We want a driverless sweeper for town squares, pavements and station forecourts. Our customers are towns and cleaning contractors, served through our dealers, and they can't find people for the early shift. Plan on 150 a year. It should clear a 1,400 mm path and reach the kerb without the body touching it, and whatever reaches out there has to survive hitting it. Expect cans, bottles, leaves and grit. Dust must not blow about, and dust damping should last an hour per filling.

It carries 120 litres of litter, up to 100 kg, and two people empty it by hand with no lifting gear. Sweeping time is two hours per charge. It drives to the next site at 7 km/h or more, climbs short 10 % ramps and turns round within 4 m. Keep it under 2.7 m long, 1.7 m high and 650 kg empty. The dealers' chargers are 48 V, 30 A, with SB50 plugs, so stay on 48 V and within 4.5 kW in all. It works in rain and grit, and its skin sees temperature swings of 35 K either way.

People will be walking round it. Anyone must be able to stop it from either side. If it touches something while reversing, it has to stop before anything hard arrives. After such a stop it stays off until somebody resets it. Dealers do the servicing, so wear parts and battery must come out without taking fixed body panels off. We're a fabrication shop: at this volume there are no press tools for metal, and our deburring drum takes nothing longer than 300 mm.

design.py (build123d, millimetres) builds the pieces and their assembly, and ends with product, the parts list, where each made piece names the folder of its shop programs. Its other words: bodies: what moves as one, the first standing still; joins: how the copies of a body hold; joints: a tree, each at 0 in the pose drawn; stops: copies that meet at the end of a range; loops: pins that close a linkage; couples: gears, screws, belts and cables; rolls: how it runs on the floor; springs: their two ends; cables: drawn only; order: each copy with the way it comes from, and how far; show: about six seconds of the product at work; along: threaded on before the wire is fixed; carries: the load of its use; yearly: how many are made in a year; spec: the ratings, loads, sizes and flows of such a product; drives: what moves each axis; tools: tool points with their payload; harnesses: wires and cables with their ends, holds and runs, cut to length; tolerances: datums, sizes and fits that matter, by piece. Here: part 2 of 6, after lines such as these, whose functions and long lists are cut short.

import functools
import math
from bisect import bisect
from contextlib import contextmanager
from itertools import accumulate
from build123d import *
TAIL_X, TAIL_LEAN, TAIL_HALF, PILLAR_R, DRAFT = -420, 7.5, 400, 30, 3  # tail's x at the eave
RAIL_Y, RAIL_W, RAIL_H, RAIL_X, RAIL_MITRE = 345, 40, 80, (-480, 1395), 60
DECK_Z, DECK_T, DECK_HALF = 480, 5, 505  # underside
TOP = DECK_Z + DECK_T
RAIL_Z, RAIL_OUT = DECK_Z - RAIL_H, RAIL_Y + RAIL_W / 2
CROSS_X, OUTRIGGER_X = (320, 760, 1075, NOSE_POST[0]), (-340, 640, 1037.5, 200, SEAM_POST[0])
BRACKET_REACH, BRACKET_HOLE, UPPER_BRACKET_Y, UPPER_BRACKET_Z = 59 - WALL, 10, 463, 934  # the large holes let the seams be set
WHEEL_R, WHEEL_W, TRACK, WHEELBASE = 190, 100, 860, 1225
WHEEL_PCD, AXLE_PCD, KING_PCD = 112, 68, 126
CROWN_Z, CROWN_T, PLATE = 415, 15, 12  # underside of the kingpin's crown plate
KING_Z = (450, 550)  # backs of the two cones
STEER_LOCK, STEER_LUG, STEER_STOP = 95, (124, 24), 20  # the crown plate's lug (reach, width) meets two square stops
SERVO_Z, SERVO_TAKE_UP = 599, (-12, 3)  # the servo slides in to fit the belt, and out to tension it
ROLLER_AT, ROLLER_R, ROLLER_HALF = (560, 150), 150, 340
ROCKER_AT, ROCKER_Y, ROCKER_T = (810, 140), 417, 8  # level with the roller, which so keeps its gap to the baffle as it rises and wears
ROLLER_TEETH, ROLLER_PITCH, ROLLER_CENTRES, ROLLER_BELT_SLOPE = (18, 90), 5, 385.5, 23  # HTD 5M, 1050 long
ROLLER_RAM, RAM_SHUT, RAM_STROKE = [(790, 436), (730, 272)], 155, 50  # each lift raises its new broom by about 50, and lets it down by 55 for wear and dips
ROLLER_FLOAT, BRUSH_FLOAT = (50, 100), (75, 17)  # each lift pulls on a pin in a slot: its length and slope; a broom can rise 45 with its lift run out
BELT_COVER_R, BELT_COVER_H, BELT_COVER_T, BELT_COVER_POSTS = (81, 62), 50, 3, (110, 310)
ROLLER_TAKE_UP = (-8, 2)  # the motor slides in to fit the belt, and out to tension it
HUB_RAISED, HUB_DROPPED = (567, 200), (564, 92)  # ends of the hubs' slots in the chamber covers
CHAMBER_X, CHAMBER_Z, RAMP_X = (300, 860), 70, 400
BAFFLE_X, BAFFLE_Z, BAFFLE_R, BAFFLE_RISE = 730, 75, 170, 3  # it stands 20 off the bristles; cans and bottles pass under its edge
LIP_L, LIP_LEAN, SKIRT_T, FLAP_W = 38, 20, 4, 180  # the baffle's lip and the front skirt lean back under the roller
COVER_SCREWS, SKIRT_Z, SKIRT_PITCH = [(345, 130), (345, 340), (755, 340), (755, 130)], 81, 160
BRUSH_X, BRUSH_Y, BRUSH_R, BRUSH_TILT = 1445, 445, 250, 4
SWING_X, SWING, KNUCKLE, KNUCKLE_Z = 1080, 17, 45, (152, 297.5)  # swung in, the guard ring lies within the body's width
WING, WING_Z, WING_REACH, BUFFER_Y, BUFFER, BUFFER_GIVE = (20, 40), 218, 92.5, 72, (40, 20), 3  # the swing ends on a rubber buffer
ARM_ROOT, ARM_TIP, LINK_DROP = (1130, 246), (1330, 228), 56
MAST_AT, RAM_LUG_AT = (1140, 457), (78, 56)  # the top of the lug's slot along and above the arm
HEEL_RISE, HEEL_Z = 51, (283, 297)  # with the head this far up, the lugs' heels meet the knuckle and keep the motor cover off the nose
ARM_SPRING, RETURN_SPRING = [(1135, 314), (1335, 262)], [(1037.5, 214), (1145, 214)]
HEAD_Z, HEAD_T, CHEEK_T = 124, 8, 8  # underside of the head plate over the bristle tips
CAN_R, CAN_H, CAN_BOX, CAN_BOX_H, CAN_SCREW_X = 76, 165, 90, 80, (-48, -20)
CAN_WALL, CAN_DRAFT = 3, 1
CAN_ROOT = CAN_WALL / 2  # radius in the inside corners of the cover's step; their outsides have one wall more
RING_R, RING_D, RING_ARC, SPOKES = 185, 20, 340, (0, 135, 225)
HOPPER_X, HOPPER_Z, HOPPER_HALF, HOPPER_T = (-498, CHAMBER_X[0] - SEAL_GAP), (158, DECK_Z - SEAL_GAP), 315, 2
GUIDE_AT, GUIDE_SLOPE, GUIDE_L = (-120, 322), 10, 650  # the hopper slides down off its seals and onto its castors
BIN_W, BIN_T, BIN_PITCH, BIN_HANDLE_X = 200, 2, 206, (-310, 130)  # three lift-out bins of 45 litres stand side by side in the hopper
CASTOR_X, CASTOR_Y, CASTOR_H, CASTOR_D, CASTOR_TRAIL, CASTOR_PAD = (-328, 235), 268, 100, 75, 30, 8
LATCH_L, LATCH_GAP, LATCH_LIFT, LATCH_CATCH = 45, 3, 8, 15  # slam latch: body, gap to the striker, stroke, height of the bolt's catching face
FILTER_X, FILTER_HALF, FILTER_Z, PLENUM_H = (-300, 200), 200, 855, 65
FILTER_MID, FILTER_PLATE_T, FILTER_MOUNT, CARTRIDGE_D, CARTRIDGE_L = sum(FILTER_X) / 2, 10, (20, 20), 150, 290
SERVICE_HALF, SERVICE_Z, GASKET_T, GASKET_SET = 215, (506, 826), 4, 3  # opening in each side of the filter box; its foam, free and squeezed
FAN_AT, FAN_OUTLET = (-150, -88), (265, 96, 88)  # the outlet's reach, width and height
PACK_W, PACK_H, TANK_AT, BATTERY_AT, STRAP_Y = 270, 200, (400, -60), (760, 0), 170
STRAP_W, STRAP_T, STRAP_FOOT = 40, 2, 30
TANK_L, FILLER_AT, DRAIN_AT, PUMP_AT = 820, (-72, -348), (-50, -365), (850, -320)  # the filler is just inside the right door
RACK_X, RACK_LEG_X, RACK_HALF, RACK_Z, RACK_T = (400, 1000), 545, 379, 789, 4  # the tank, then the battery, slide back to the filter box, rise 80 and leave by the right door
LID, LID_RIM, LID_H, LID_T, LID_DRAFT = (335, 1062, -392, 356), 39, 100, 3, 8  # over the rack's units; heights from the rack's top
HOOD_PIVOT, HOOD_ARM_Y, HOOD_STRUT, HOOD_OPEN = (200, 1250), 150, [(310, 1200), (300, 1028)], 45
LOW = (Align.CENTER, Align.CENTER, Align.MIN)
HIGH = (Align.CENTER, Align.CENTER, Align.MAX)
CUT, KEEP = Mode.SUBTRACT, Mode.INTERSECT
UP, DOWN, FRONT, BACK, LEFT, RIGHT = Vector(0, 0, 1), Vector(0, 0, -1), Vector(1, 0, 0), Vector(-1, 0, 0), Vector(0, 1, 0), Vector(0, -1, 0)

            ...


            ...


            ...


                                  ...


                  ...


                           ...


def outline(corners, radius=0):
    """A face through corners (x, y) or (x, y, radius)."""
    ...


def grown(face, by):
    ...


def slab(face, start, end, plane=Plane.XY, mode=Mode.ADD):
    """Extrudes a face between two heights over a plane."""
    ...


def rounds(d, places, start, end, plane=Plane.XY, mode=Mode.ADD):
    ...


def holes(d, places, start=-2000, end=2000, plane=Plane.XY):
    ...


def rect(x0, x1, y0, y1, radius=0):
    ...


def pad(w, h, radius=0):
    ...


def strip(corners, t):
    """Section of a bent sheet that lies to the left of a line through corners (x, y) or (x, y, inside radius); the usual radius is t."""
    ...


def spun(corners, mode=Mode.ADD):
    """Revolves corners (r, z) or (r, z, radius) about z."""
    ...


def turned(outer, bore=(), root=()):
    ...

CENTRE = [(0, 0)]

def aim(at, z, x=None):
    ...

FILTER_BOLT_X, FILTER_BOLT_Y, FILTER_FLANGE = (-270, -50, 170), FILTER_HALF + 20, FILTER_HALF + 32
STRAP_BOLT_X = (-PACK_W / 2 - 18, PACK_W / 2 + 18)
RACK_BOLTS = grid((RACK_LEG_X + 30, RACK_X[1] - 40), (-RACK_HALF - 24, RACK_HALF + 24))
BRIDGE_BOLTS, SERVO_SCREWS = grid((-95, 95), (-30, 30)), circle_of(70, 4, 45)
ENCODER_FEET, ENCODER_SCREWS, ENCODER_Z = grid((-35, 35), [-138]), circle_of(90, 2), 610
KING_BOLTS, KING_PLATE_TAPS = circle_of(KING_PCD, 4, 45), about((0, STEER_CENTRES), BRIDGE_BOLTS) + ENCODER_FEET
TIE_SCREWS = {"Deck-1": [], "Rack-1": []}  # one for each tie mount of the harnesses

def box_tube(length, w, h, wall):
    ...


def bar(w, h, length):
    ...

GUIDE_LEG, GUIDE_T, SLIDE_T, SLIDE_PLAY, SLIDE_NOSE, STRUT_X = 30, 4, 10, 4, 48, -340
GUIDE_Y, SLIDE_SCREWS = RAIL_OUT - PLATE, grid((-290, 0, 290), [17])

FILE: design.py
def make_hopper_guide():
    with BuildPart() as guide:
        slab(outline([(0, 0), (GUIDE_LEG, 0), (GUIDE_LEG, GUIDE_T), (GUIDE_T, GUIDE_T), (GUIDE_T, GUIDE_LEG), (0, GUIDE_LEG)]), -GUIDE_L / 2, GUIDE_L / 2, Plane.YZ)
        holes(7, SLIDE_SCREWS)  # room for the strip to grow in the heat
    return guide.part


def make_slide_strip():
    """Bears the hopper's runner and guides its wall; the tapered nose centres it."""
    half, edge = GUIDE_L / 2, GUIDE_Y - HOPPER_HALF - SLIDE_PLAY
    with BuildPart() as slide:
        slab(outline([(-half - SLIDE_NOSE, GUIDE_T + 1), (half, GUIDE_T + 1), (half, edge), (-half, edge, 20), (-half - SLIDE_NOSE, GUIDE_T + 6)], 1), 0, SLIDE_T)
        holes(5, SLIDE_SCREWS)
    return slide.part


def make_guide_strut(): return bar(40, 8, 130)
def make_steering_stop(): return bar(STEER_STOP, STEER_STOP, DECK_Z - PLATE - CROWN_Z - 3)


# ================================================================ Broom chamber and roller
MOUTH, SKIRT_SCREWS, SKIRT_MID_X = (-288, 288, 290, 380), [k * SKIRT_PITCH / 2 for k in (-3, -1, 1, 3)], HUB_DROPPED[0]
SKIRT_L, SKIRT_DIP = 510, 16  # the side skirts' clamp line dips under the hubs
LIP_EDGE = (BAFFLE_X - LIP_L * sin(LIP_LEAN), BAFFLE_Z)
LIP = Plane((LIP_EDGE[0], 0, BAFFLE_Z), x_dir=LEFT, z_dir=(cos(LIP_LEAN), 0, -sin(LIP_LEAN))).location * Pos(0, 11, 3)  # outside it, on the row of screws
ROLLER_MOTOR_AT = (ROLLER_AT[0] + ROLLER_CENTRES * cos(ROLLER_BELT_SLOPE), ROLLER_AT[1] + ROLLER_CENTRES * sin(ROLLER_BELT_SLOPE))
SHAFT_SCREWS, HOUSING_SCREWS, MOTOR_SCREWS = circle_of(22, 3, 90), circle_of(82, 3, 90), circle_of(90, 4, 45 + ROLLER_BELT_SLOPE)
SHAFT_DOWELS, DOWEL_TIGHT, DOWEL_SLIP = circle_of(27, 3, 30)[:2], 4.98, 5.03  # ISO 2338 5 x 16: they clock the two arms to each other


def make_chamber_side():
    (back, front), left, right = CHAMBER_X, ROLLER_AT[0] - ROLLER_R - 8, ROLLER_AT[0] + ROLLER_R + 8
    with BuildPart() as side:
        slab(outline([(back, CHAMBER_Z), (left, CHAMBER_Z), (left, 320, 120), (right, 320, 120), (right, CHAMBER_Z), (front, CHAMBER_Z), (front, 180, 20), (front - 70, 260, 20), (front - 70, RAIL_Z + 30), (back, RAIL_Z + 30)], 4), 0, 4)
        holes(50, [ROCKER_AT])
        holes(8, COVER_SCREWS)
        holes(12, [(SKIRT_MID_X + x, SKIRT_Z) for x in SKIRT_SCREWS[::3]])  # room for the nuts of the skirt
    return side.part


def make_ramp():
    with BuildPart() as ramp:
        slab(strip([(RAMP_X, 60), (RAMP_X, 110), (CHAMBER_X[0] + 3, 215), (CHAMBER_X[0] + 3, RAIL_Z)], 3), -RAIL_OUT, RAIL_OUT, Plane.XZ)
        slab(rect(*MOUTH, 10), 250, 350, Plane.YZ, CUT)
        holes(5.5, grid(SKIRT_SCREWS, [SKIRT_Z]), plane=Plane.YZ)
    return ramp.part


def make_baffle():
    """Rolled close round the lifted roller; its lip turns the throw upward, and its top leads to the upper edge of the hopper's mouth."""
    back = CHAMBER_X[0] + 3.15
    line = [(back, MOUTH[3]), (BAFFLE_X, MOUTH[3] - (BAFFLE_X - back) * tan(BAFFLE_RISE), BAFFLE_R), (BAFFLE_X, BAFFLE_Z + LIP_L * cos(LIP_LEAN)), LIP_EDGE]
    with BuildPart() as baffle:
        slab(strip(line, 3), -RAIL_OUT, RAIL_OUT, Plane.XZ)
        holes(5.5, grid(SKIRT_SCREWS, [0]), -5, 5, Plane(LIP))
    return baffle.part


def wrap(circles):
    """The face inside a band that runs anticlockwise round circles (centre, radius)."""
    ways = []
    for (a, r), (b, s) in zip(circles, [*circles[1:], circles[0]]):
        ways.append(math.degrees(math.atan2(b[1] - a[1], b[0] - a[0]) - math.acos((r - s) / math.dist(a, b))))
    edges, on = [], lambda circle, a: (circle[0][0] + circle[1] * cos(a), circle[0][1] + circle[1] * sin(a))
    for k, circle in enumerate(circles):
        edges.append(Edge.make_three_point_arc(*(on(circle, ways[k - 1] + (ways[k] - ways[k - 1]) % 360 * f) for f in (0, 0.5, 1))))
        edges.append(Edge.make_line(on(circle, ways[k]), on(circles[(k + 1) % len(circles)], ways[k])))
    return Face(Wire(edges))


def dip(y, half, deep=SKIRT_DIP, x=0):
    """Corners of an edge that steps down under the hub, from the rear forward."""
    return [(x - half - 1.5 * deep, y), (x - half, y - deep), (x + half, y - deep), (x + half + 1.5 * deep, y)]


def make_chamber_cover():
    back, front, (x, z) = SKIRT_MID_X - SKIRT_L / 2, SKIRT_MID_X + SKIRT_L / 2, (v - 36 for v in ROCKER_AT)  # it steps round the rocker's bush
    with BuildPart() as cover:
        slab(outline([(back, CHAMBER_Z), *dip(CHAMBER_Z, 28, x=SKIRT_MID_X), (front, CHAMBER_Z), (front, z), (x, z), (x, 360), (back, 360)], 8), 0, 3)
        for end in ((HUB_RAISED, 24), (HUB_DROPPED, 20)):
            slab(wrap([(ROLLER_AT, 44), end]), 0, 3, mode=CUT)
        holes(6.6, COVER_SCREWS)
        holes(5.5, [(SKIRT_MID_X + x, SKIRT_Z) for x in SKIRT_SCREWS])
    return cover.part


def skirt_corners(length, drop, foot=(), head=()):
    return [(*c, 2) for c in ((-length / 2, -drop), *foot, (length / 2, -drop), (length / 2, 10), *head[::-1], (-length / 2, 10))]


def skirt_blank(corners, t):
    with BuildPart() as blank:
        slab(outline(corners), 0, t)
        holes(5.5, grid(SKIRT_SCREWS, [0]))
    return blank.part


CROSS_SKIRT_L, HUB_NOTCH = 2 * RAIL_OUT - 14, dip(10, 18, 20)
SIDE_SKIRT = skirt_corners(SKIRT_L, SKIRT_Z - 5, head=HUB_NOTCH)


def make_side_skirt(): return skirt_blank(SIDE_SKIRT, SKIRT_T)
def make_rear_skirt(): return skirt_blank(skirt_corners(CROSS_SKIRT_L, SKIRT_Z - 5), SKIRT_T)
def make_curtain_strip(): return skirt_blank(skirt_corners(CROSS_SKIRT_L, 10), 3)
def make_skirt_strip(): return skirt_blank(skirt_corners(SKIRT_L, 10, dip(-10, 28), HUB_NOTCH), 3)


def make_front_skirt():
    """Four trailing flaps, longer than they hang high: litter lifts them from the front, and the roller's throw only wedges them on the ground."""
    drop = round((LIP.position.Z - 3) / cos(LIP_LEAN))
    blank = skirt_blank(skirt_corners(CROSS_SKIRT_L, drop), SKIRT_T)
    with BuildPart() as curtain:
        add(blank)
        with BuildSketch(), Locations((0, -drop)), GridLocations(FLAP_W, 0, round(CROSS_SKIRT_L / FLAP_W) - 1, 1):
            SlotOverall(2 * (drop - 12), 2, rotation=90)
        extrude(amount=SKIRT_T, mode=CUT)
    return curtain.part


def make_rocker_shaft():
    with BuildPart() as shaft:
        Cylinder(20, 2 * ROCKER_Y)
        for s in (-1, 1):
            holes(8, SHAFT_SCREWS, s * ROCKER_Y - 16, s * ROCKER_Y + 16)
            holes(DOWEL_TIGHT, SHAFT_DOWELS, s * ROCKER_Y - 10, s * ROCKER_Y + 10)
    return shaft.part


def turned_piece(outer, bore=(), screw=0, places=(), end_thread=0):
    with BuildPart() as piece:
        turned(outer, bore)
        if screw:
            holes(screw, places)
        if end_thread:
            holes(end_thread, CENTRE, sum(length for _, length in outer) - 20)
    return piece.part


ROCKER_BUSH = [(49.8, 8), (60, 47.5)], [(40.2, 55.5)]
ROLLER_HOUSING = [(68, 26), (98, 10), (62, 8)], [(52, 15), (46, 14), (52, 15)]  # 6205 seats
ROLLER_SPACER = [(32, 14)], [(25.4, 14)]  # takes the end bolt's clamp from one inner ring to the other
DRIVE_HUB, IDLER_HUB, HUB_Y, HUB_SLOT = [(79.6, 40), (32, 36), (25, 79.5)], [(79.6, 40), (32, 36), (25, 43.5)], 305, 12
HUB_KEY, KING_KEY = (25, 8, 7, 25, 138), (38, 10, 8, 32, 154)  # DIN 6885 A: shaft, width, height, length, middle


def make_rocker_bush(): return turned_piece(*ROCKER_BUSH)
def make_roller_spacer(): return turned_piece(*ROLLER_SPACER)
def make_roller_housing(): return turned_piece(*ROLLER_HOUSING, 6, HOUSING_SCREWS)


def key_seat(shaft, width, high, length, middle):
    return Plane((shaft / 2 - high + 3, 0, middle), x_dir=(0, 0, 1), z_dir=(1, 0, 0))


def keyway(key):
    extrude(key_seat(*key) * wrap([((s * (key[3] - key[1]) / 2, 0), key[1] / 2) for s in (-1, 1)]), amount=10, mode=CUT)


def roller_hub(steps, key=None):
    blank = turned_piece(steps, end_thread=8)
    with BuildPart() as hub:
        add(blank)
        slab(pad(100, HUB_SLOT), 0, HUB_SLOT, mode=CUT)
        if key:
            keyway(key)
    return hub.part


def make_drive_hub(): return roller_hub(DRIVE_HUB, HUB_KEY)
def make_idler_hub(): return roller_hub(IDLER_HUB)


def rocker_arm(circles):
    slab(wrap(circles), 0, ROCKER_T)
    holes(62.3, [ROLLER_AT])
    holes(6.6, about(ROLLER_AT, HOUSING_SCREWS))
    holes(8.5, about(ROCKER_AT, SHAFT_SCREWS))
    holes(DOWEL_SLIP, about(ROCKER_AT, SHAFT_DOWELS))


def make_idler_arm():
    with BuildPart() as arm:
        rocker_arm([(ROLLER_AT, 54), (ROCKER_AT, 30)])
    return arm.part


def float_slot(length, slope): return wrap([((k * cos(slope), -k * sin(slope)), 4.15) for k in (0, length)])
def along_belt(*lengths): return [(v * cos(ROLLER_BELT_SLOPE), v * sin(ROLLER_BELT_SLOPE)) for v in lengths]


def make_drive_arm():
    with BuildPart() as arm:
        rocker_arm([(ROLLER_AT, BELT_COVER_R[0]), (ROCKER_AT, 30), (ROLLER_MOTOR_AT, BELT_COVER_R[1])])
        for d, places in ((60.5, CENTRE), (6.6, MOTOR_SCREWS)):
            for place in about(ROLLER_MOTOR_AT, places):
                slab(wrap([(p, d / 2) for p in about(place, along_belt(*ROLLER_TAKE_UP))]), 0, ROCKER_T, mode=CUT)
        slab(Pos(*ROLLER_RAM[1]) * float_slot(*ROLLER_FLOAT), 0, ROCKER_T, mode=CUT)
        holes(6, about(ROLLER_AT, along_belt(*BELT_COVER_POSTS)))
    return arm.part


def belt_cover_body(inset, rim=0.5):
    with BuildPart() as body:
        plan = wrap([((x, 0), r - inset - rim * tan(DRAFT)) for x, r in zip((0, ROLLER_CENTRES), BELT_COVER_R)])
        extrude(Pos(0, 0, rim) * plan, amount=BELT_COVER_H + BELT_COVER_T - inset - rim, taper=DRAFT)
        fillet(body.edges().group_by(Axis.Z)[-1], 12 - inset)
    return body.part


def make_belt_cover():
    outer, inner = belt_cover_body(0), belt_cover_body(BELT_COVER_T)
    with BuildPart() as cover:
        add(outer)
        add(inner, mode=CUT)
        holes(7, grid(BELT_COVER_POSTS, [0]))
    return cover.part


def make_actuator_tab():
    with BuildPart() as tab:
        slab(outline([(-20, DECK_Z - ROLLER_RAM[0][1]), (-13, -12, 10), (13, -12, 10), (50, DECK_Z - ROLLER_RAM[0][1])]), 0, ROCKER_T)
        holes(8, CENTRE)
    return tab.part


def make_end_washer():
    with BuildPart() as washer:
        Cylinder(16, 4, align=LOW)
        holes(8.5, CENTRE)
    return washer.part


# ================================================================ Wheels and steering
STUB_AXLE = [(40, 10), (88, 10), (38, 17), (30, 75), (17.7, 2.5), (20, 28)]  # 6206 seats, M20 x 1.5
WHEEL_HUB = [(80, 38), (138, 12), (80, 26)], [(62, 16), (55, 44), (62, 16)]
HUB_SPACER = [(38, 44)], [(30.4, 44)]
KINGPIN = [(49.8, CROWN_T), (65, 20), (50, 24), (45, 52), (40, 23), (38, 40), (32.6, 3), (35, 12), (30, 28)], [(22, 217)]  # 30210 and 30208 seats, M35 x 1.5
KING_ROOT = (25, KING_Z[0] - CROWN_Z, 1.2)  # the corner under the lower cone, and its radius
KING_HOUSING, KING_HOUSING_Z = ([(100, 18), (148, 12), (100, 82)], [(90, 33.75), (80, 8), (70, 50.5), (80, 19.75)]), 438
TAPERS = {30210: (50, 90, 21.75, 17), 30208: (40, 80, 19.75, 16)}  # ISO 355: bore, outside, width, cup
CROWN, DRIVE_BOLTS = (180, 100), grid((-70, 70), (-34, 34))


def make_stub_axle(): return turned_piece(STUB_AXLE, (), 11, circle_of(AXLE_PCD, 4, 45))
def make_wheel_hub(): return turned_piece(*WHEEL_HUB, 10, circle_of(WHEEL_PCD, 5, 90))
def make_hub_spacer(): return turned_piece(*HUB_SPACER)
def make_kingpin_housing(): return turned_piece(*KING_HOUSING, 8, KING_BOLTS)


def make_kingpin():
    with BuildPart() as pin:
        turned(*KINGPIN, KING_ROOT)
        keyway(KING_KEY)
    return pin.part


def make_crown_plate():
    (x, y), (reach, wide) = (v / 2 for v in CROWN), STEER_LUG
    half = [(-x, y, 10), (x, y, 10), (x, wide / 2, 8), (reach, wide / 2, 2)]
    with BuildPart() as plate:
        slab(outline(half + [(u, -v, r) for u, v, r in half[::-1]]), 0, CROWN_T)
        holes(50, CENTRE)
        holes(11, DRIVE_BOLTS)
    return plate.part


def hat(half, high, brim, t):
    """Section of a bridge; half and high are inside sizes."""
    return strip([(-brim, 0), (-half, 0), (-half, high), (half, high), (half, 0), (brim, 0)], t)


def make_servo_bridge():
    with BuildPart() as bridge:
        slab(hat(68, SERVO_Z - 4 - TOP, 108, 4), -50, 50, Plane.XZ)
        holes(50.4, CENTRE)
        holes(6.6, SERVO_SCREWS)
        for x, y in BRIDGE_BOLTS:
            slab(wrap([((x, y - shift), 3.3) for shift in SERVO_TAKE_UP]), 0, 4, mode=CUT)
    return bridge.part


def make_encoder_bracket():
    with BuildPart() as bracket:
        slab(strip([(-152, 0), (-115, 0), (-115, ENCODER_Z - 4 - TOP), (45, ENCODER_Z - 4 - TOP)], 4), -55, 55, Plane.YZ)
        holes(44, CENTRE)
        holes(4, ENCODER_SCREWS)
        holes(6.6, ENCODER_FEET)
    return bracket.part


# ================================================================ Side brush units
def between(a, b, y=0):
    """A frame at a (x, z) whose x points at b."""
    return Location((a[0], y, a[1]), (0, -math.degrees(math.atan2(b[1] - a[1], b[0] - a[0])), 0))


def in_side_view(place): return place.position.X, place.position.Z
def below(p): return p[0], p[1] - LINK_DROP


HEAD = Location((BRUSH_X, 0, BRUSH_R * sin(BRUSH_TILT)), (0, BRUSH_TILT, 0))
ARM, ARM_L = between(ARM_ROOT, ARM_TIP), math.dist(ARM_ROOT, ARM_TIP)
BRUSH_RAM = [MAST_AT, in_side_view(ARM * Pos(RAM_LUG_AT[0], 0, RAM_LUG_AT[1]))]
LUG_Z, HANGER_T, CHEEK_X, REST_Z = (142, 300), 25, SWING_X - 12, (232, 290)
WING_X = OUTRIGGER_X[2] - HANGER_T / 2 + WING[0]  # front of the hanger's wing
WING_ROOT_X = WING_X + BUFFER[1] - BUFFER_GIVE + WING[0] / 2 - SWING_X  # the knuckle's wing, swung in, from the pivot
WING_ROOT_Y = (KNUCKLE / 2 + CHEEK_T + WING_ROOT_X * sin(SWING)) / cos(SWING)
GEARMOTOR_SCREWS, NOZZLE_X, HEAD_TOP = circle_of(104, 4, 45), RING_R - 24, HEAD_Z + HEAD_T  # the nozzle stands inside the guard ring
RING_SCREWS = [(RING_R * cos(a), RING_R * sin(a)) for a in SPOKES]


def make_brush_hanger():
    with BuildPart() as hanger:
        slab(pad(HANGER_T, KNUCKLE), 0, DECK_Z - RAIL_W - LUG_Z[0])
        holes(8, [(0, RETURN_SPRING[0][1] - LUG_Z[0])], -KNUCKLE / 2, 16 - KNUCKLE / 2, Plane.XZ)
    return hanger.part


def make_hanger_wing():
    with BuildPart() as wing:
        slab(pad(*WING), KNUCKLE / 2, WING_REACH, Plane.YZ)
        holes(8, [(BUFFER_Y, 0)], plane=Plane.XZ)
    return wing.part


def make_knuckle_wing():
    with BuildPart() as wing:
        slab(pad(*WING), -10, round(WING_REACH - WING_ROOT_Y), Plane.YZ)
        split(bisect_by=Plane((0, 0, 0), z_dir=(cos(SWING), sin(SWING), 0)))
    return wing.part


def make_swing_rest():  # the return spring holds it against the hanger's side
    with BuildPart() as rest:
        slab(rect(OUTRIGGER_X[2] - HANGER_T / 2, CHEEK_X, *REST_Z, 3), 0, PLATE)
    return rest.part


def make_swing_lug():
    root = OUTRIGGER_X[2] + HANGER_T / 2 - SWING_X
    with BuildPart() as lug:
        slab(outline([(root, -18), (18, -18, 17.5), (18, 18, 17.5), (root, 18)]), 0, 8)
        holes(16, CENTRE)
    return lug.part


def make_knuckle():
    with BuildPart() as knuckle:
        slab(pad(KNUCKLE, KNUCKLE), 0, KNUCKLE_Z[1] - KNUCKLE_Z[0])
        holes(18, CENTRE)
    return knuckle.part


def make_knuckle_cheek():
    x, z = MAST_AT
    with BuildPart() as cheek:
        slab(outline([(CHEEK_X, 162), (1162, 162, 15), (1162, 320, 40), (x + 17, z + 15, 14), (x - 15, z + 15, 14), (1112, 290, 10), (CHEEK_X, 290)], 3), 0, CHEEK_T)
        holes(12, [ARM_ROOT, below(ARM_ROOT)])
        holes(8.3, [MAST_AT])
        holes(8, [ARM_SPRING[0], RETURN_SPRING[1]])
    return cheek.part


ARM_END, BOSS_D, BOSS_L = 17, 22, 42


def make_brush_arm():
    with BuildPart() as arm:
        box_tube(round(ARM_L + 2 * ARM_END), 40, 40, 3)
        holes(BOSS_D + 0.25, [(ARM_END, 0), (ARM_END + ARM_L, 0)], plane=Plane.XZ)
    return arm.part


def make_arm_boss():  # welded through the arm and then reamed, it backs both bushes over their whole length
    with BuildPart() as boss:
        Cylinder(BOSS_D / 2, BOSS_L)
        holes(14, CENTRE)
    return boss.part


def make_actuator_lug():
    foot, x, z = 20 - RAM_LUG_AT[1], BRUSH_FLOAT[0] * cos(BRUSH_FLOAT[1]), -BRUSH_FLOAT[0] * sin(BRUSH_FLOAT[1])
    stop_slope = math.degrees(math.asin((ARM_TIP[1] + HEEL_RISE - ARM_ROOT[1]) / ARM_L))
    at_stop = Location((ARM_ROOT[0], 0, ARM_ROOT[1]), (0, -stop_slope, 0)) * Pos(RAM_LUG_AT[0], 0, RAM_LUG_AT[1])
    heel = [(*in_side_view(at_stop.inverse() * Pos(SWING_X + KNUCKLE / 2, 0, height)), 2) for height in HEEL_Z]
    with BuildPart() as lug:
        slab(outline([heel[0], (-RAM_LUG_AT[0], foot), (x + 14, foot), (x + 14, z + 8, 8), (-12, 17, 10), heel[1]]), 0, 4)
        slab(float_slot(*BRUSH_FLOAT), 0, 4, mode=CUT)
    return lug.part


def make_head_plate():
    with BuildPart() as plate:
        with BuildSketch():
            Circle(CAN_R + 3)
            add([rect(-CAN_BOX - 2, 0, -CAN_R - 3, CAN_R + 3), rect(-152, 0, -36, 36, 5)])
            add([Rot(0, 0, a) * rect(0, RING_R + 7.5, -12, 12, 8) for a in SPOKES])  # the spokes end within the ring
        extrude(amount=HEAD_T)
        holes(40.4, CENTRE)
        holes(6.6, GEARMOTOR_SCREWS)
        holes(5, RING_SCREWS)
        holes(10, [(NOZZLE_X, 0)])
    return plate.part


def make_head_cheek():
    on_head = lambda p: in_side_view(HEAD.inverse() * Pos(p[0], 0, p[1]))
    with BuildPart() as cheek:
        slab(outline([(-146, HEAD_TOP), (-100, HEAD_TOP), (-108, 252, 12), (-146, 252, 12)]), 0, CHEEK_T)
        holes(12, [on_head(ARM_TIP), on_head(below(ARM_TIP))])
        holes(8, [on_head(ARM_SPRING[1])])
    return cheek.part


CAN_SCREWS = grid(CAN_SCREW_X, [26])


def make_cover_tab():
    back, front, foot = CAN_SCREW_X[0] - 12, CAN_SCREW_X[1] + 12, (CAN_WALL + 6) * tan(CAN_DRAFT)
    with BuildPart() as tab:
        slab(outline([(back, foot), (front, foot), (front, 38, 5), (back, 38, 5)]), -6, 0)
        holes(5, CAN_SCREWS)
    return tab.part


def can_body(inset):
    r, step, top = lambda z: CAN_R - inset - z * tan(CAN_DRAFT), CAN_BOX_H - inset, CAN_H - inset
    shoulder = CAN_ROOT + CAN_WALL - inset
    with BuildPart() as body:
        extrude(pad(2 * (CAN_BOX - inset), 2 * r(0), 10 - inset), amount=step, taper=CAN_DRAFT)
        fillet(body.edges().group_by(Axis.Z)[-1], shoulder)
        split(bisect_by=Plane.YZ, keep=Keep.BOTTOM)
        spun([(0, 0), (r(0), 0), (r(top), top, 14 - inset), (0, top)])
        neck = body.edges().filter_by(lambda e: step - shoulder / 2 < (e @ 0.5).Z < step + 1 and math.hypot((e @ 0.5).X, (e @ 0.5).Y) < r(0))
        fillet(neck, CAN_ROOT + inset)
    return body.part


def can_side(k):
    """The foot of a flat side of the motor cover: z points out and y up the side."""
    return aim((0, k * CAN_R, 0), (0, k * cos(CAN_DRAFT), sin(CAN_DRAFT)), (-k, 0, 0))


CAN_CABLE_Z = 138


def make_motor_cover():
    outer, inner = can_body(0), can_body(CAN_WALL)
    with BuildPart() as cover:
        add(outer)
        add(inner, mode=CUT)
        for k in (-1, 1):
            holes(5.5, [(-k * x, z) for x, z in CAN_SCREWS], -10, 10, Plane(can_side(k)))
        holes(18, [(0, CAN_CABLE_Z)], -100, 0, Plane.YZ)
    return cover.part


def make_guard_ring():
    with BuildPart() as ring:
        with BuildSketch(Plane.XZ.rotated((0, 0, -RING_ARC / 2))), Locations((RING_R, 0)):
            Circle(RING_D / 2)
            Circle(RING_D / 2 - 2, mode=CUT)
        revolve(axis=Axis.Z, revolution_arc=RING_ARC)
        holes(5.5, RING_SCREWS, -RING_D, RING_D)
    return ring.part


# ================================================================ Hopper, filter box, tank and rack
HOPPER_HEEL, GRIP_BOLTS = [(-380, HOPPER_Z[0] + 12), (HOPPER_X[0], 300)], grid((-90, 90), [390])
RUNNER, HOPPER_DRAIN_AT, HOPPER_DRAIN_L = (25, 6, GUIDE_L - 10), (-200, BIN_PITCH / 2), 30
BIN_X, BIN_Z = (HOPPER_X[0] + 9, HOPPER_X[1] - 6), (HOPPER_Z[0] + HOPPER_T, HOPPER_Z[1] - 4)
BIN = [(BIN_X[0], BIN_Z[1]), (BIN_X[0], HOPPER_HEEL[1][1] - 4), (HOPPER_HEEL[0][0] + 14, BIN_Z[0]), (BIN_X[1], BIN_Z[0])]
CASTOR_BOLTS, LATCH_SCREWS = grid((-30.75, 30.75), (-25.75, 25.75)), grid([-22], (-19, 19))
HOPPER_LATCH = aim((HOPPER_X[0] - HOPPER_T, 0, DECK_Z - LATCH_GAP), BACK, UP)


def make_hopper_tub():
    (low, high), front = HOPPER_Z, HOPPER_X[1] - HOPPER_T
    half = [(HOPPER_HALF, low), (HOPPER_HALF, high)]
    with BuildPart() as tub:
        slab(strip([(-y, z) for y, z in half[::-1]] + half, HOPPER_T), HOPPER_X[0], front, Plane.YZ)
        slab(outline([(HOPPER_HEEL[0][0], 100), (*HOPPER_HEEL[0], 2 * HOPPER_T), (*HOPPER_HEEL[1], HOPPER_T), (HOPPER_X[0], 500), (front, 500), (front, 100)]), -400, 400, Plane.XZ, KEEP)
        holes(16, [HOPPER_DRAIN_AT])
    return tub.part


def make_hopper_back():
    with BuildPart() as back:
        slab(strip([(HOPPER_HEEL[0][0], HOPPER_Z[0] - 5), *HOPPER_HEEL, (HOPPER_X[0], HOPPER_Z[1])], HOPPER_T), 4 - TAIL_HALF, TAIL_HALF - 4, Plane.XZ)
        for s in (-1, 1):
            slab(rect(s * HOPPER_HALF, s * (TAIL_HALF + 10), 0, HOPPER_HEEL[1][1] + 15, 4), -600, 0, Plane.YZ, CUT)  # room for the guides
            slab(rect(s * HOPPER_HALF, s * (TAIL_HALF + 10), HOPPER_Z[1] - 12, DECK_Z, 2), -600, 0, Plane.YZ, CUT)  # and for the rim's seal
        holes(8.5, GRIP_BOLTS, plane=Plane.YZ)
        holes(5.5, LATCH_SCREWS, plane=Plane(HOPPER_LATCH))
    return back.part


def make_hopper_front():
    with BuildPart() as front:
        slab(rect(-HOPPER_HALF, HOPPER_HALF, *HOPPER_Z, 4), 0, HOPPER_T)
        slab(rect(*MOUTH, 10), 0, HOPPER_T, mode=CUT)
    return front.part


def make_hopper_drain(): return make_ring(16, 20, HOPPER_DRAIN_L)


def make_bin_floor():
    """Back, heel, floor and the low front wall, over which the litter flies in and is poured out."""
    with BuildPart() as floor:
        slab(strip([*BIN, (BIN_X[1], MOUTH[2] - 2)], BIN_T), -BIN_W / 2, BIN_W / 2, Plane.XZ)
    return floor.part


def make_bin_side():
    with BuildPart() as side:
        slab(outline([*BIN, (BIN_X[1], BIN_Z[1], 40)], 2 * BIN_T), 0, BIN_T)
    return side.part


def make_bin_handle(): return make_ring(21, 25, BIN_W)


def make_hopper_runner(): return bar(*RUNNER)


def make_castor_pad():
    with BuildPart() as plate:
        slab(pad(90, 80, 6), 0, CASTOR_PAD)
        holes(8, CASTOR_BOLTS)
    return plate.part


SERVICE_SCREWS = grid((-SERVICE_HALF - 17, SERVICE_HALF + 17), (SERVICE_Z[0] + 40, SERVICE_Z[1] - 40))
CARTRIDGES, FILTER_MOUNTS, SHAKER_WAY = grid((-160, 0, 160), (-95, 95)), grid((-80, 80), (-150, 150)), (110, 33)


def service_face(): return rect(-SERVICE_HALF, SERVICE_HALF, *SERVICE_Z, 15)
def service_cover_face(): return rect(-SERVICE_HALF - 30, SERVICE_HALF + 30, SERVICE_Z[0] - 13, SERVICE_Z[1] + 13, 8)


def make_filter_side():
    half = (FILTER_X[1] - FILTER_X[0]) / 2
    with BuildPart() as side:
        slab(strip([(FILTER_HALF, FILTER_Z), (FILTER_HALF, TOP), (FILTER_FLANGE, TOP)], 2), -half, half, Plane.YZ)
        holes(6, [(x - FILTER_MID, FILTER_BOLT_Y) for x in FILTER_BOLT_X])
        slab(service_face(), -300, 0, Plane.XZ, CUT)
        holes(8, SERVICE_SCREWS, plane=Plane.XZ)
    return side.part


def make_service_cover():
    with BuildPart() as cover:
        slab(service_cover_face(), 0, 3)
        holes(7, SERVICE_SCREWS)
    return cover.part


def make_service_gasket():
    with BuildPart() as gasket:
        slab((service_cover_face() - service_face()).face(), 0, GASKET_T)
        holes(8, SERVICE_SCREWS)
    return gasket.part


def end_wall(high):
    with BuildPart() as wall:
        slab(rect(-FILTER_HALF, FILTER_HALF, 0, high, 2), 0, 2)
    return wall.part


def make_filter_end(): return end_wall(FILTER_Z - TOP)
def make_plenum_end(): return end_wall(PLENUM_H)


SHAKER_BOLTS, FAN_SCREWS = grid((-50, 50), (-30, 30)), circle_of(170, 4, 45)

def make_filter_rim():
    with BuildPart() as rim:
        slab(rect(FILTER_X[0] - 8, FILTER_X[1] + 8, -FILTER_FLANGE, FILTER_FLANGE, 10), 0, 4)
        slab(Pos(FILTER_MID, 0) * pad(420, 270, 20), 0, 4, mode=CUT)
        holes(8, grid(FILTER_BOLT_X, (-FILTER_BOLT_Y, FILTER_BOLT_Y)))
        holes(7, about((FILTER_MID, 0), FILTER_MOUNTS))
    return rim.part


def make_filter_plate():
    """Hangs under the rim on rubber mounts with the cartridges and the shaker: 470 N on 10 kg shake them with 5 g."""
    with BuildPart() as plate:
        slab(pad(480, 384, 15), 0, FILTER_PLATE_T)
        holes(38, [p for c in CARTRIDGES for p in about(c, circle_of(58, 3))])
        holes(8, CARTRIDGES)
        holes(6, SHAKER_BOLTS + FILTER_MOUNTS)
    return plate.part


def make_plenum():
    with BuildPart() as plenum:
        slab(hat(FILTER_HALF, PLENUM_H, FILTER_FLANGE, 2), *FILTER_X, Plane.YZ)
        holes(7, grid(FILTER_BOLT_X, (-FILTER_BOLT_Y, FILTER_BOLT_Y)) + about(FAN_AT, FAN_SCREWS))
        holes(125, [FAN_AT])
        holes(12, [SHAKER_WAY], -300, 0, Plane.XZ)
    return plenum.part


TANK_WALL, NECK_D, NECK_H, TANK_OUTLET, TANK_LEVEL = 5, 60, 30, (-285, 35), (-120, 50)


def tank_body(inset=0):
    with BuildPart() as body:
        with Locations((0, 0, PACK_H / 2)):
            Box(PACK_W - 2 * inset, TANK_L - 2 * inset, PACK_H - 2 * inset)
        fillet(body.edges(), 25 - inset)
        slab(Pos(-30, 0) * pad(130 - 2 * inset, 2 * (STRAP_Y - STRAP_W / 2 - 4 - inset), 30 - inset), PACK_H - 20, PACK_H + 14 - inset)  # hump between the straps, clear of the rack
        fillet(body.edges().group_by(Axis.Z)[-1], 8 - inset)
        rounds(NECK_D - 2 * inset, [FILLER_AT], PACK_H - 20, PACK_H + NECK_H - inset)
        fillet(body.edges().group_by(Axis.Z)[-1], 8 - inset)
        lid = max(body.faces(), key=lambda f: len(f.inner_wires()))
        fillet([e for w in lid.inner_wires() for e in w.edges()], 4 + inset)
    return body.part


def make_tank():
    outer, inner = tank_body(), tank_body(TANK_WALL)
    with BuildPart() as tank:
        add(outer)
        add(inner, mode=CUT)
        holes(40, [FILLER_AT], PACK_H)
        holes(20, [DRAIN_AT], 0, 20)
        holes(12, [TANK_OUTLET, TANK_LEVEL], 0, PACK_W, Plane.YZ)
    return tank.part


def make_strap():
    with BuildPart() as strap:
        slab(hat(PACK_W / 2, PACK_H, PACK_W / 2 + STRAP_FOOT, STRAP_T), -STRAP_W / 2, STRAP_W / 2, Plane.XZ)
        holes(6, grid(STRAP_BOLT_X, [0]))
    return strap.part


# Units on the rack: x, y, length, width, height
UNITS = {
    "Isolator": (445, 305, 66, 66, 50), "Contactor": (445, 185, 66, 60, 50), "Fuse block": (565, 250, 90, 180, 50),
    "Sweep driver": (715, 250, 130, 180, 50), "Traction controller": (895, 250, 150, 180, 50),
    "Safety relay": (455, -20, 90, 70, 45), "Converter": (610, -20, 150, 70, 44), "Satellite receiver": (800, -20, 100, 70, 36),
    "Computer": (505, -285, 180, 150, 62), "Network unit": (690, -285, 130, 150, 40)}
RACK_TOP, BOARD_AT, BOARD_SIZE, BOARD_SCREWS, BOARD_LIFT = RACK_Z + RACK_T, (880, -285), (160, 100), grid((-74, 0, 74), (-44, 44)), 10
TONGUE_AT = (1095, 145)  # carries the traction cables
LID_POSTS = [(415, -150), (415, 95), (985, -330), (985, 300)]


def unit_feet(name):
    _, _, length, width, _ = UNITS[name]
    feet = grid((10 - length / 2, length / 2 - 10), (-width / 2 - 11, width / 2 + 11))
    return feet if length * width > 20000 else feet[::3]


def make_rack():
    root = RACK_X[1] - TONGUE_AT[0]
    with BuildPart() as rack:
        slab(hat(RACK_HALF, RACK_Z - TOP, RACK_HALF + 38, RACK_T), *RACK_X, Plane.YZ)
        slab(rect(RACK_X[0] - 40, RACK_LEG_X, -40, RACK_Z - TOP - 32, 10), -500, 500, Plane.XZ, CUT)
        slab(rect(RACK_X[0] - 40, RACK_LEG_X, -500, 10 - RACK_HALF, 2), 0, RACK_TOP, mode=CUT)  # on the right the overhang stays flat, so that tank and battery pass
        slab(rect(RACK_X[0], RACK_LEG_X - 6, -RACK_HALF - RACK_T, 20 - RACK_HALF, 4), RACK_Z - TOP, RACK_TOP - TOP)
        slab(rect(RACK_LEG_X + 70, RACK_X[1] - 60, 40, RACK_Z - TOP - 40, 30), -500, 500, Plane.XZ, CUT)
        slab(Pos(*TONGUE_AT) * outline([(root, -50), (-20, -12, 10), (15, -12, 4), (15, 12, 4), (-20, 12, 10), (root, 70)]), RACK_Z - TOP, RACK_TOP - TOP)
        holes(5.8, RACK_BOLTS)
        holes(6, LID_POSTS)
        holes(4, TIE_SCREWS["Rack-1"])
        holes(4, [p for name, unit in UNITS.items() for p in about(unit, unit_feet(name))])
        holes(3, about(BOARD_AT, BOARD_SCREWS))
    return rack.part


def rack_lid_body(inset, rim=LID_RIM):
    with BuildPart() as body:
        plan = grown(rect(*LID, 60), (LID_RIM - rim) * tan(LID_DRAFT) - inset)
        extrude(Pos(0, 0, rim) * plan, amount=LID_H + LID_T - inset - rim, taper=LID_DRAFT)
        fillet(body.edges().group_by(Axis.Z)[-1], 22 - inset)
    return body.part


def make_rack_lid():
    """Keeps drips, hands and tools off the board and the 48 V studs; the cables leave under its skirt."""
    outer, inner = rack_lid_body(0), rack_lid_body(LID_T)
    with BuildPart() as lid:
        add(outer)
        add(inner, mode=CUT)
        holes(BRACKET_HOLE, LID_POSTS)
    return lid.part


def make_vehicle_board():
    with BuildPart() as board:
        slab(pad(*BOARD_SIZE), 0, 1.6)
        holes(3.2, BOARD_SCREWS)
    return board.part


# ================================================================ Standard parts
def hexagon(flats, start, end, plane=Plane.XY, mode=Mode.ADD):
    slab(outline(circle_of(flats / cos(30), 6)), start, end, plane, mode)


FLATS, WASHER_T = {5: 8, 6: 10, 8: 13, 10: 16, 20: 30}, 3


def make_bolt(d, length):  # ISO 4017
    with BuildPart() as bolt:
        hexagon(FLATS[d], 0, {5: 3.5, 6: 4, 8: 5.3, 10: 6.4}[d])
        Cylinder(d / 2, length, align=HIGH)
    return bolt.part


def make_screw(d, length):  # ISO 7380
    head, high, key = {3: (5.7, 1.65, 2), 4: (7.6, 2.2, 2.5), 5: (9.5, 2.75, 3), 6: (10.5, 3.3, 4), 8: (14, 4.4, 5)}[d]
    with BuildPart() as screw:
        spun([(0, -length), (d / 2, -length), (d / 2, 0), (head / 2, 0), (head / 2, 0.15 * high), (0.36 * head, high, high), (0, high)])
        hexagon(key, 0.4 * high, high, mode=CUT)
    return screw.part


def make_dowel(): return turned_piece([(5, 16)])  # ISO 2338


def make_set_screw():  # ISO 4026 M4 x 5
    with BuildPart() as screw:
        spun([(0, -5), (1.25, -5), (2, -4.25), (2, 0), (0, 0)])
        hexagon(2, -2, 0, mode=CUT)
    return screw.part


def make_nut(d, flats, high, collar=0):
    with BuildPart() as nut:
        hexagon(flats, 0, high)
        if collar:
            Cylinder(0.47 * flats, high + collar, align=LOW)
        holes(d, CENTRE)
    return nut.part


def make_ring(bore, outside, high):
    with BuildPart() as ring:
        Cylinder(outside / 2, high, align=LOW)
        holes(bore, CENTRE)
    return ring.part


def make_spacer(length):
    with BuildPart() as spacer:
        Cylinder(4, length, align=LOW)
        rounds(17, CENTRE, length, length + WASHER_T)
        holes(6.2, CENTRE)
    return spacer.part


def make_cover_screw():
    with BuildPart() as screw:
        Cylinder(7.5, 1.2, align=LOW)
        hexagon(FLATS[5], 1.2, 4.7)
        Cylinder(2.5, 8.8, align=HIGH)
    return screw.part


def make_shoulder_screw(length):  # ISO 7379, 10 with M8
    with BuildPart() as screw:
        spun([(0, -12), (4, -12), (4, 0), (5, 0), (5, length), (8, length), (8, length + 7, 1), (0, length + 7)])
        hexagon(5, length + 3, length + 7, mode=CUT)
    return screw.part


CLIPS = {8: (6, 12, 0.7), 12: (9, 18.5, 1.1), 16: (12, 23, 1.3)}  # DIN 6799, by pin: groove, outside, thickness


def make_pin(d, grip):
    groove, _, t = CLIPS[d]
    r = d / 2 - 0.03
    with BuildPart() as pin:
        spun([(0, 3), (r + 3, 3, 0.8), (r + 3, 0), (r, 0), (r, -grip), (groove / 2, -grip), (groove / 2, -grip - t - 0.05), (r, -grip - t - 0.05), (r, -grip - t - 2), (r - 0.8, -grip - t - 3), (0, -grip - t - 3)])
    return pin.part


def make_clip(d):
    groove, outside, t = CLIPS[d]
    with BuildPart() as clip:
        Cylinder(outside / 2, t, align=LOW)
        holes(groove, CENTRE)
        slab(rect(0, outside, -0.43 * groove, 0.43 * groove), 0, t, mode=CUT)
    return clip.part


def make_bush(d, length, flange=2):
    with BuildPart() as bush:
        Cylinder(d / 2 + 4, flange, align=LOW)
        Cylinder(d / 2 + 1.02, length, align=HIGH)  # tight in a reamed hole
        holes(d + 0.04, CENTRE)
    return bush.part


def make_key(shaft, width, high, length, middle):
    with BuildPart() as key:
        slab(wrap([((s * (length - width) / 2, 0), width / 2) for s in (-1, 1)]), 0, high)
    return key.part


def make_bearing_inner(bore, outside, width):
    pitch, ball = (bore + outside) / 4, 0.14 * (outside - bore)
    with BuildPart() as ring:
        Cylinder(pitch - 0.65 * ball, width, align=LOW)
        with Locations((0, 0, width / 2)):
            Torus(pitch, ball)  # the balls' track
        holes(bore, CENTRE)
    return ring.part


def make_bearing_outer(bore, outside, width):
    pitch, ball = (bore + outside) / 4, 0.14 * (outside - bore)
    with BuildPart() as ring:
        Cylinder(outside / 2, width, align=LOW)
        holes(2 * pitch + 1.3 * ball, CENTRE)
        with Locations((0, 0, width / 2)):
            Torus(pitch, ball + 0.04, mode=CUT)
    return ring.part


def make_taper_cup(bore, outside, width, cup_width):
    race = bore / 2 + 12.4
    with BuildPart() as cup:
        spun([(race, 0), (outside / 2, 0, 1.5), (outside / 2, cup_width), (race + cup_width / 4, cup_width)])
    return cup.part


def make_taper_cone(bore, outside, width, cup_width):
    r, rollers = bore / 2, lambda z: (bore / 2 + 12.36 + z / 4, z)
    with BuildPart() as cone:
        spun([(r, 1.75), (r + 5, 1.75), (r + 5, 4), rollers(2), rollers(cup_width - 1), (r + 8.5, cup_width + 1), (r + 8.5, width), (r, width, 1.5)])
    return cone.part


def make_slotted_nut():  # KM7
    with BuildPart() as nut:
        Cylinder(26, 8, align=LOW)
        holes(35, CENTRE)
        with PolarLocations(26, 4):
            Box(4, 5, 20, mode=CUT)
    return nut.part


def make_standoff(d, flats, high, stud):
    with BuildPart() as standoff:
        hexagon(flats, 0, high)
        Cylinder(d / 2, stud, align=HIGH)
        holes(d, CENTRE, high - stud - 1, high)
    return standoff.part


MOUNT_H, MOUNT_SCREW = 6.5, 10


def make_tie_mount():
    with BuildPart() as mount:
        slab(pad(30, 20, 3), 0, 2)
        slab(pad(11, 8), 2, MOUNT_H)
        slab(pad(6, 8), 2, 4.7, mode=CUT)
        holes(4.4, [(MOUNT_SCREW, 0)])
    return mount.part


def make_grommet(bore, hole, t, edge=1.5):
    inner, r = bore / 2, hole / 2
    with BuildPart() as grommet:
        spun([(inner, -3, edge), (r, -3), (r + 1.5, 0), (r, 0), (r, t), (r + 3, t), (r + 3, t + 3, edge), (inner, t + 3, edge)])
    return grommet.part


# ================================================================ Bought drive parts
def pitch_r(teeth, pitch): return teeth * pitch / 2 / math.pi


def make_pulley(teeth, pitch, width, bore, key, hub, below, above, flanges=2):
    r = pitch_r(teeth, pitch) - 0.7
    with BuildPart() as pulley:
        with BuildSketch():
            Circle(r)
            with PolarLocations(r - 0.12 * pitch, teeth):
                Circle(0.3 * pitch, mode=CUT)
        extrude(amount=width / 2 + 0.5, both=True)
        for z in (-width / 2 - 2, width / 2 + 0.5)[:flanges]:
            rounds(2 * r + 7, CENTRE, z, z + 1.5)
        rounds(hub, CENTRE, -below, above)
        if r > 60:
            holes(0.36 * r, circle_of(1.22 * r, 6))
        holes(bore, CENTRE)
        slab(rect(0, bore / 2 + min(0.45 * key, 3.3), -key / 2, key / 2), -50, 50, mode=CUT)
    return pulley.part


def make_belt(teeth, pitch, centres, width):
    band = lambda by: wrap([((x, 0), pitch_r(n, pitch) + by) for x, n in zip((centres, 0), teeth)])
    with BuildPart() as belt:
        slab(band(1.6), -width / 2, width / 2)
        slab(band(-0.65), -width, width, mode=CUT)
    return belt.part


def make_motor_shaft(d, key, shoulder, length, rotor, thread):
    """Rotor and keyed shaft; the shaft points to +z from the mounting face."""
    with BuildPart() as shaft:
        rounds(d + 5, CENTRE, -12, shoulder)
        rounds(rotor, CENTRE, -50, -12)
        rounds(d, CENTRE, shoulder, length)
        slab(rect(0, d / 2 + 0.4 * key, -key / 2, key / 2), shoulder + 2, length - 2)
        holes(thread, CENTRE, length - 20, length)
    return shaft.part


def motor_face(pilot, d, rotor, screws):
    rounds(pilot, CENTRE, 0, 3)
    holes(d + 5.1, CENTRE, -12, 3)
    holes(rotor + 0.4, CENTRE, -50.1, -11.9)
    holes(6, screws, -14, 0)


COLLAR = 6
SERVO_SOCKET, ROLLER_SOCKET = (Plane((x, 0, z - COLLAR), x_dir=FRONT, z_dir=DOWN) for x, z in ((10, -240), (0, -200)))
BRUSH_SOCKET = Plane((7 - CAN_R, 0, -CAN_CABLE_Z), x_dir=LEFT, z_dir=BACK)
RAM_SOCKET = Plane((16, 0, -57), x_dir=LEFT, z_dir=(-sin(45), 0, -cos(45)))


def socket(plug, mouth, pocket=15):
    """The collar, pocket and contact carrier for a plug."""
    family, _, pins = plug.rpartition(" ")
    fixed, pitch, high = {"Deutsch": (6.5, 2.25, 16), "pluggable 5.08": (0, 5.08, 15), "pluggable 3.81": (0.8, 3.81, 11), "RJ45": (13.5, 0, 13), "USB-A": (16, 0, 8),
                          "XT60": (15.5, 0, 8.2), "SB50": (35.5, 0, 16), "SB175": (54, 0, 25), "M8": (11, 0, 11), "M12": (15, 0, 15), "M23": (28, 0, 28), "SMA": (8, 0, 8)}[family or plug]
    wide = fixed + pitch * int(pins) if family else fixed
    for more, deep, mode in ((4, COLLAR, Mode.ADD), (0.4, pocket, CUT), (-4, pocket, Mode.ADD)):
        slab(Face(Wire.make_circle((high + more) / 2)) if fixed == high else pad(wide + more, high + more), -deep, 0, mouth, mode)


def make_brush_motor():
    with BuildPart() as motor:
        slab(pad(90, 90, 8), -62, 0)
        spun([(0, -62), (44, -62), (44, -150, 5), (0, -150)])
        rounds(19, CENTRE, -30, -COLLAR, BRUSH_SOCKET)
        socket("M12 4", BRUSH_SOCKET)
        motor_face(40, 20, 60, GEARMOTOR_SCREWS)
    return motor.part


def make_roller_motor():
    with BuildPart() as motor:
        spun([(0, 0), (56, 0, 2), (56, -22), (53, -22), (53, -170), (56, -170), (56, -200, 8), (0, -200)])
        socket("M23 6", ROLLER_SOCKET)
        motor_face(60, 14, 60, MOTOR_SCREWS)
    return motor.part


def make_steering_servo():
    with BuildPart() as servo:
        rounds(82, CENTRE, -78, 0)  # planetary gear
        slab(pad(80, 80, 8), -100, -78)
        slab(pad(60, 60, 6), -200, -100)  # motor
        slab(rect(-30, 50, -32, 32, 4), -240, -200)  # driver and encoder
        socket("Deutsch 6", SERVO_SOCKET)
        motor_face(50, 20, 50, SERVO_SCREWS)
    return servo.part


def make_encoder_case():
    with BuildPart() as case:
        spun([(0, 0), (38, 0), (38, 14, 2), (0, 14)])
        slab(pad(102, 24, 6), 0, 3)
        holes(40.2, CENTRE)
        holes(4.5, ENCODER_SCREWS)
    return case.part


def make_encoder_rotor():
    with BuildPart() as rotor:
        Cylinder(20, 22, align=LOW)
        holes(30, CENTRE)
        holes(4, [(0, 18)], 0, 30, Plane.YZ)
    return rotor.part


def make_wheel_drive():
    """Its axle is z. The gearbox lies in the rim with the motor behind it, and its arm reaches up (+y) and over the tyre."""
    high, side = CROWN_Z - WHEEL_R, -WHEEL_W / 2 - 8
    with BuildPart() as drive:
        spun([(0, -6), (100, -6, 12), (100, side), (110, side, 4), (110, -100, 8), (75, -100), (75, -175, 12), (0, -175)])
        slab(outline([(-85, 0), (85, 0), (55, high), (-55, high)]), -100, side)
        slab(rect(-CROWN[0] / 2, CROWN[0] / 2, side, CROWN[1] / 2, 10), -high, 22 - high, Plane.XZ)
        holes(10, DRIVE_BOLTS, -high, 20 - high, Plane.XZ)
        holes(40.1, CENTRE, -60, 0)
        holes(60.2, CENTRE, -40.1, -19.9)
    return drive.part


def make_drive_flange():
    with BuildPart() as flange:
        spun([(0, -58), (20, -58), (20, -40), (30, -40), (30, -20), (20, -20), (20, 0), (69, 0), (69, 12), (40, 12), (40, 24, 2), (0, 24)])
        holes(10, circle_of(WHEEL_PCD, 5, 90))
    return flange.part


RIM_R = 125


def make_rim():
    with BuildPart() as rim:
        spun([(40.2, 12), (RIM_R - 4, 12), (RIM_R - 4, -50), (RIM_R, -50), (RIM_R, 50), (RIM_R - 4, 50), (RIM_R - 4, 18), (40.2, 18)])
        holes(11, circle_of(WHEEL_PCD, 5, 90))
    return rim.part


def make_tyre():
    with BuildPart() as tyre:
        half = [(RIM_R, WHEEL_W / 2), (WHEEL_R, WHEEL_W / 2, 18), (WHEEL_R, 18), (WHEEL_R - 5, 17), (WHEEL_R - 5, 13), (WHEEL_R, 12)]
        spun(half + [(r, -z, *edge) for r, z, *edge in half[::-1]])
    return tyre.part


def make_disc_brush():
    tufts = lambda r, deep, z: Pos(0, 0, z) * outline([((r - deep * (k % 2)) * cos(2 * k), (r - deep * (k % 2)) * sin(2 * k)) for k in range(180)])
    with BuildPart() as brush:
        loft([tufts(BRUSH_R, 14, 0), tufts(140, 6, 92)], ruled=True)
        Cone(190, 100, 92, align=LOW, mode=CUT)
        spun([(10, 92), (146, 92), (146, 108, 5), (30, 108), (28, 118), (10, 118)])
        slab(rect(0, 12.8, -3, 3), 90, 120, mode=CUT)  # DIN 6885 keyway
    return brush.part


def make_roller_broom():
    row = outline([(50, -5), (ROLLER_R * cos(5), -ROLLER_R * sin(5)), (ROLLER_R * cos(5), ROLLER_R * sin(5)), (50, 5)])
    chevron = Solid.make_loft([(Location((0, 0, ROLLER_HALF * k / 2), (0, 0, 10 * abs(k))) * row).outer_wire() for k in range(-2, 3)], ruled=True)
    with BuildPart() as roller:
        Cylinder(55, 2 * ROLLER_HALF)
        with PolarLocations(0, 10):
            add(chevron)
        holes(98, CENTRE, 10 - HUB_Y, HUB_Y - 10)
        for plane in (Plane.XY, Plane((0, 0, 0), x_dir=(1, 0, 0), z_dir=(0, 0, -1))):
            holes(80, CENTRE, HUB_Y, ROLLER_HALF, plane)
            for s in (-1, 1):
                slab(Pos(s * 33, 0) * pad(18, HUB_SLOT - 0.2), HUB_Y, HUB_Y + 11, plane)  # drive teeth
    return roller.part


def make_actuator_case():
    """The rear eye is the origin, the rod points to +x and the motor lies at -z."""
    with BuildPart() as case:
        rounds(20, CENTRE, -10, 10, Plane.XZ)
        slab(pad(20, 20), 0, 16, Plane.YZ)
        slab(wrap([((0, 0), 19), ((0, -34), 19)]), 16, 44, Plane.YZ)
        rounds(32, [(0, -34)], 44, 100, Plane.YZ)
        rounds(28, CENTRE, 44, RAM_SHUT - 33, Plane.YZ)
        rounds(15, CENTRE, -18, -COLLAR, RAM_SOCKET)
        socket("M8 4", RAM_SOCKET)
        holes(20.2, CENTRE, 44, RAM_SHUT, Plane.YZ)
        holes(8.1, CENTRE, plane=Plane.XZ)
    return case.part


def make_actuator_rod():
    with BuildPart() as rod:
        rounds(20, CENTRE, 44 - RAM_SHUT, 10, Plane.YZ)
        chamfer(rod.edges().group_by(Axis.X)[-1], 2)
        holes(8.1, CENTRE, plane=Plane.XZ)
    return rod.part


def make_tie_rod():
    ends = [(0, 0), (ARM_L, 0)]
    with BuildPart() as rod:
        rounds(10, CENTRE, 0, ARM_L, Plane.YZ)
        hexagon(15, 40, 118, Plane.YZ)
        rounds(24, ends, -7, 7, Plane.XZ)
        rounds(17, ends, -22, 22, Plane.XZ)
        holes(12, ends, plane=Plane.XZ)
    return rod.part


def make_tension_spring(ends, wire, outside, coils, adjuster=0):
    """Hooked on 10 mm posts at the origin and along +x."""
    length, eye = math.dist(*ends), 5.05 + wire / 2
    start, r = eye + wire + 3, outside / 2
    with BuildPart() as spring:
        ridges = [p for k in range(coils) for p in ((start + k * wire, r - wire / 2), (start + (k + 0.5) * wire, r))]
        end = start + coils * wire
        revolve(outline([(start, 0), *ridges, (end, r - wire / 2), (end, 0)]), Axis.X)
        holes(outside - 2 * wire - 1, CENTRE, start + wire, end - wire, Plane.YZ)
        rounds(0.9 * wire, CENTRE, eye, start + 1, Plane.YZ)
        rounds(0.9 * wire, CENTRE, end - 1, length - eye, Plane.YZ)
        if adjuster:
            hexagon(11, length - 25 - adjuster, length - 25, Plane.YZ)
        with Locations((0, 0), (length, 0)):
            Torus(eye, wire / 2, rotation=(0, 0, 90))
    return spring.part


GAS_TUBE = 150


def make_gas_tube():
    with BuildPart() as tube:
        slab(wrap([((0, 0), 8), ((30, 0), 5)]), -3, 3, Plane.XZ)
        rounds(15, CENTRE, 32, GAS_TUBE, Plane.YZ)
        holes(6.1, CENTRE, GAS_TUBE - 12, GAS_TUBE, Plane.YZ)
        holes(12, CENTRE, 36, GAS_TUBE - 8, Plane.YZ)
        holes(8.1, CENTRE, plane=Plane.XZ)
    return tube.part


GAS_OPEN = math.dist(in_side_view(Pos(HOOD_PIVOT[0], 0, HOOD_PIVOT[1]) * Rot(0, -HOOD_OPEN, 0) * Pos(HOOD_STRUT[0][0] - HOOD_PIVOT[0], 0, HOOD_STRUT[0][1] - HOOD_PIVOT[1])), HOOD_STRUT[1])


def make_gas_rod():
    with BuildPart() as rod:
        rounds(16, CENTRE, -3, 3, Plane.XZ)
        rounds(5.9, CENTRE, 6, GAS_OPEN - GAS_TUBE + 8, Plane.YZ)
        rounds(11.9, CENTRE, GAS_OPEN - GAS_TUBE + 8, GAS_OPEN - GAS_TUBE + 14, Plane.YZ)  # piston
        holes(8.1, CENTRE, plane=Plane.XZ)
    return rod.part
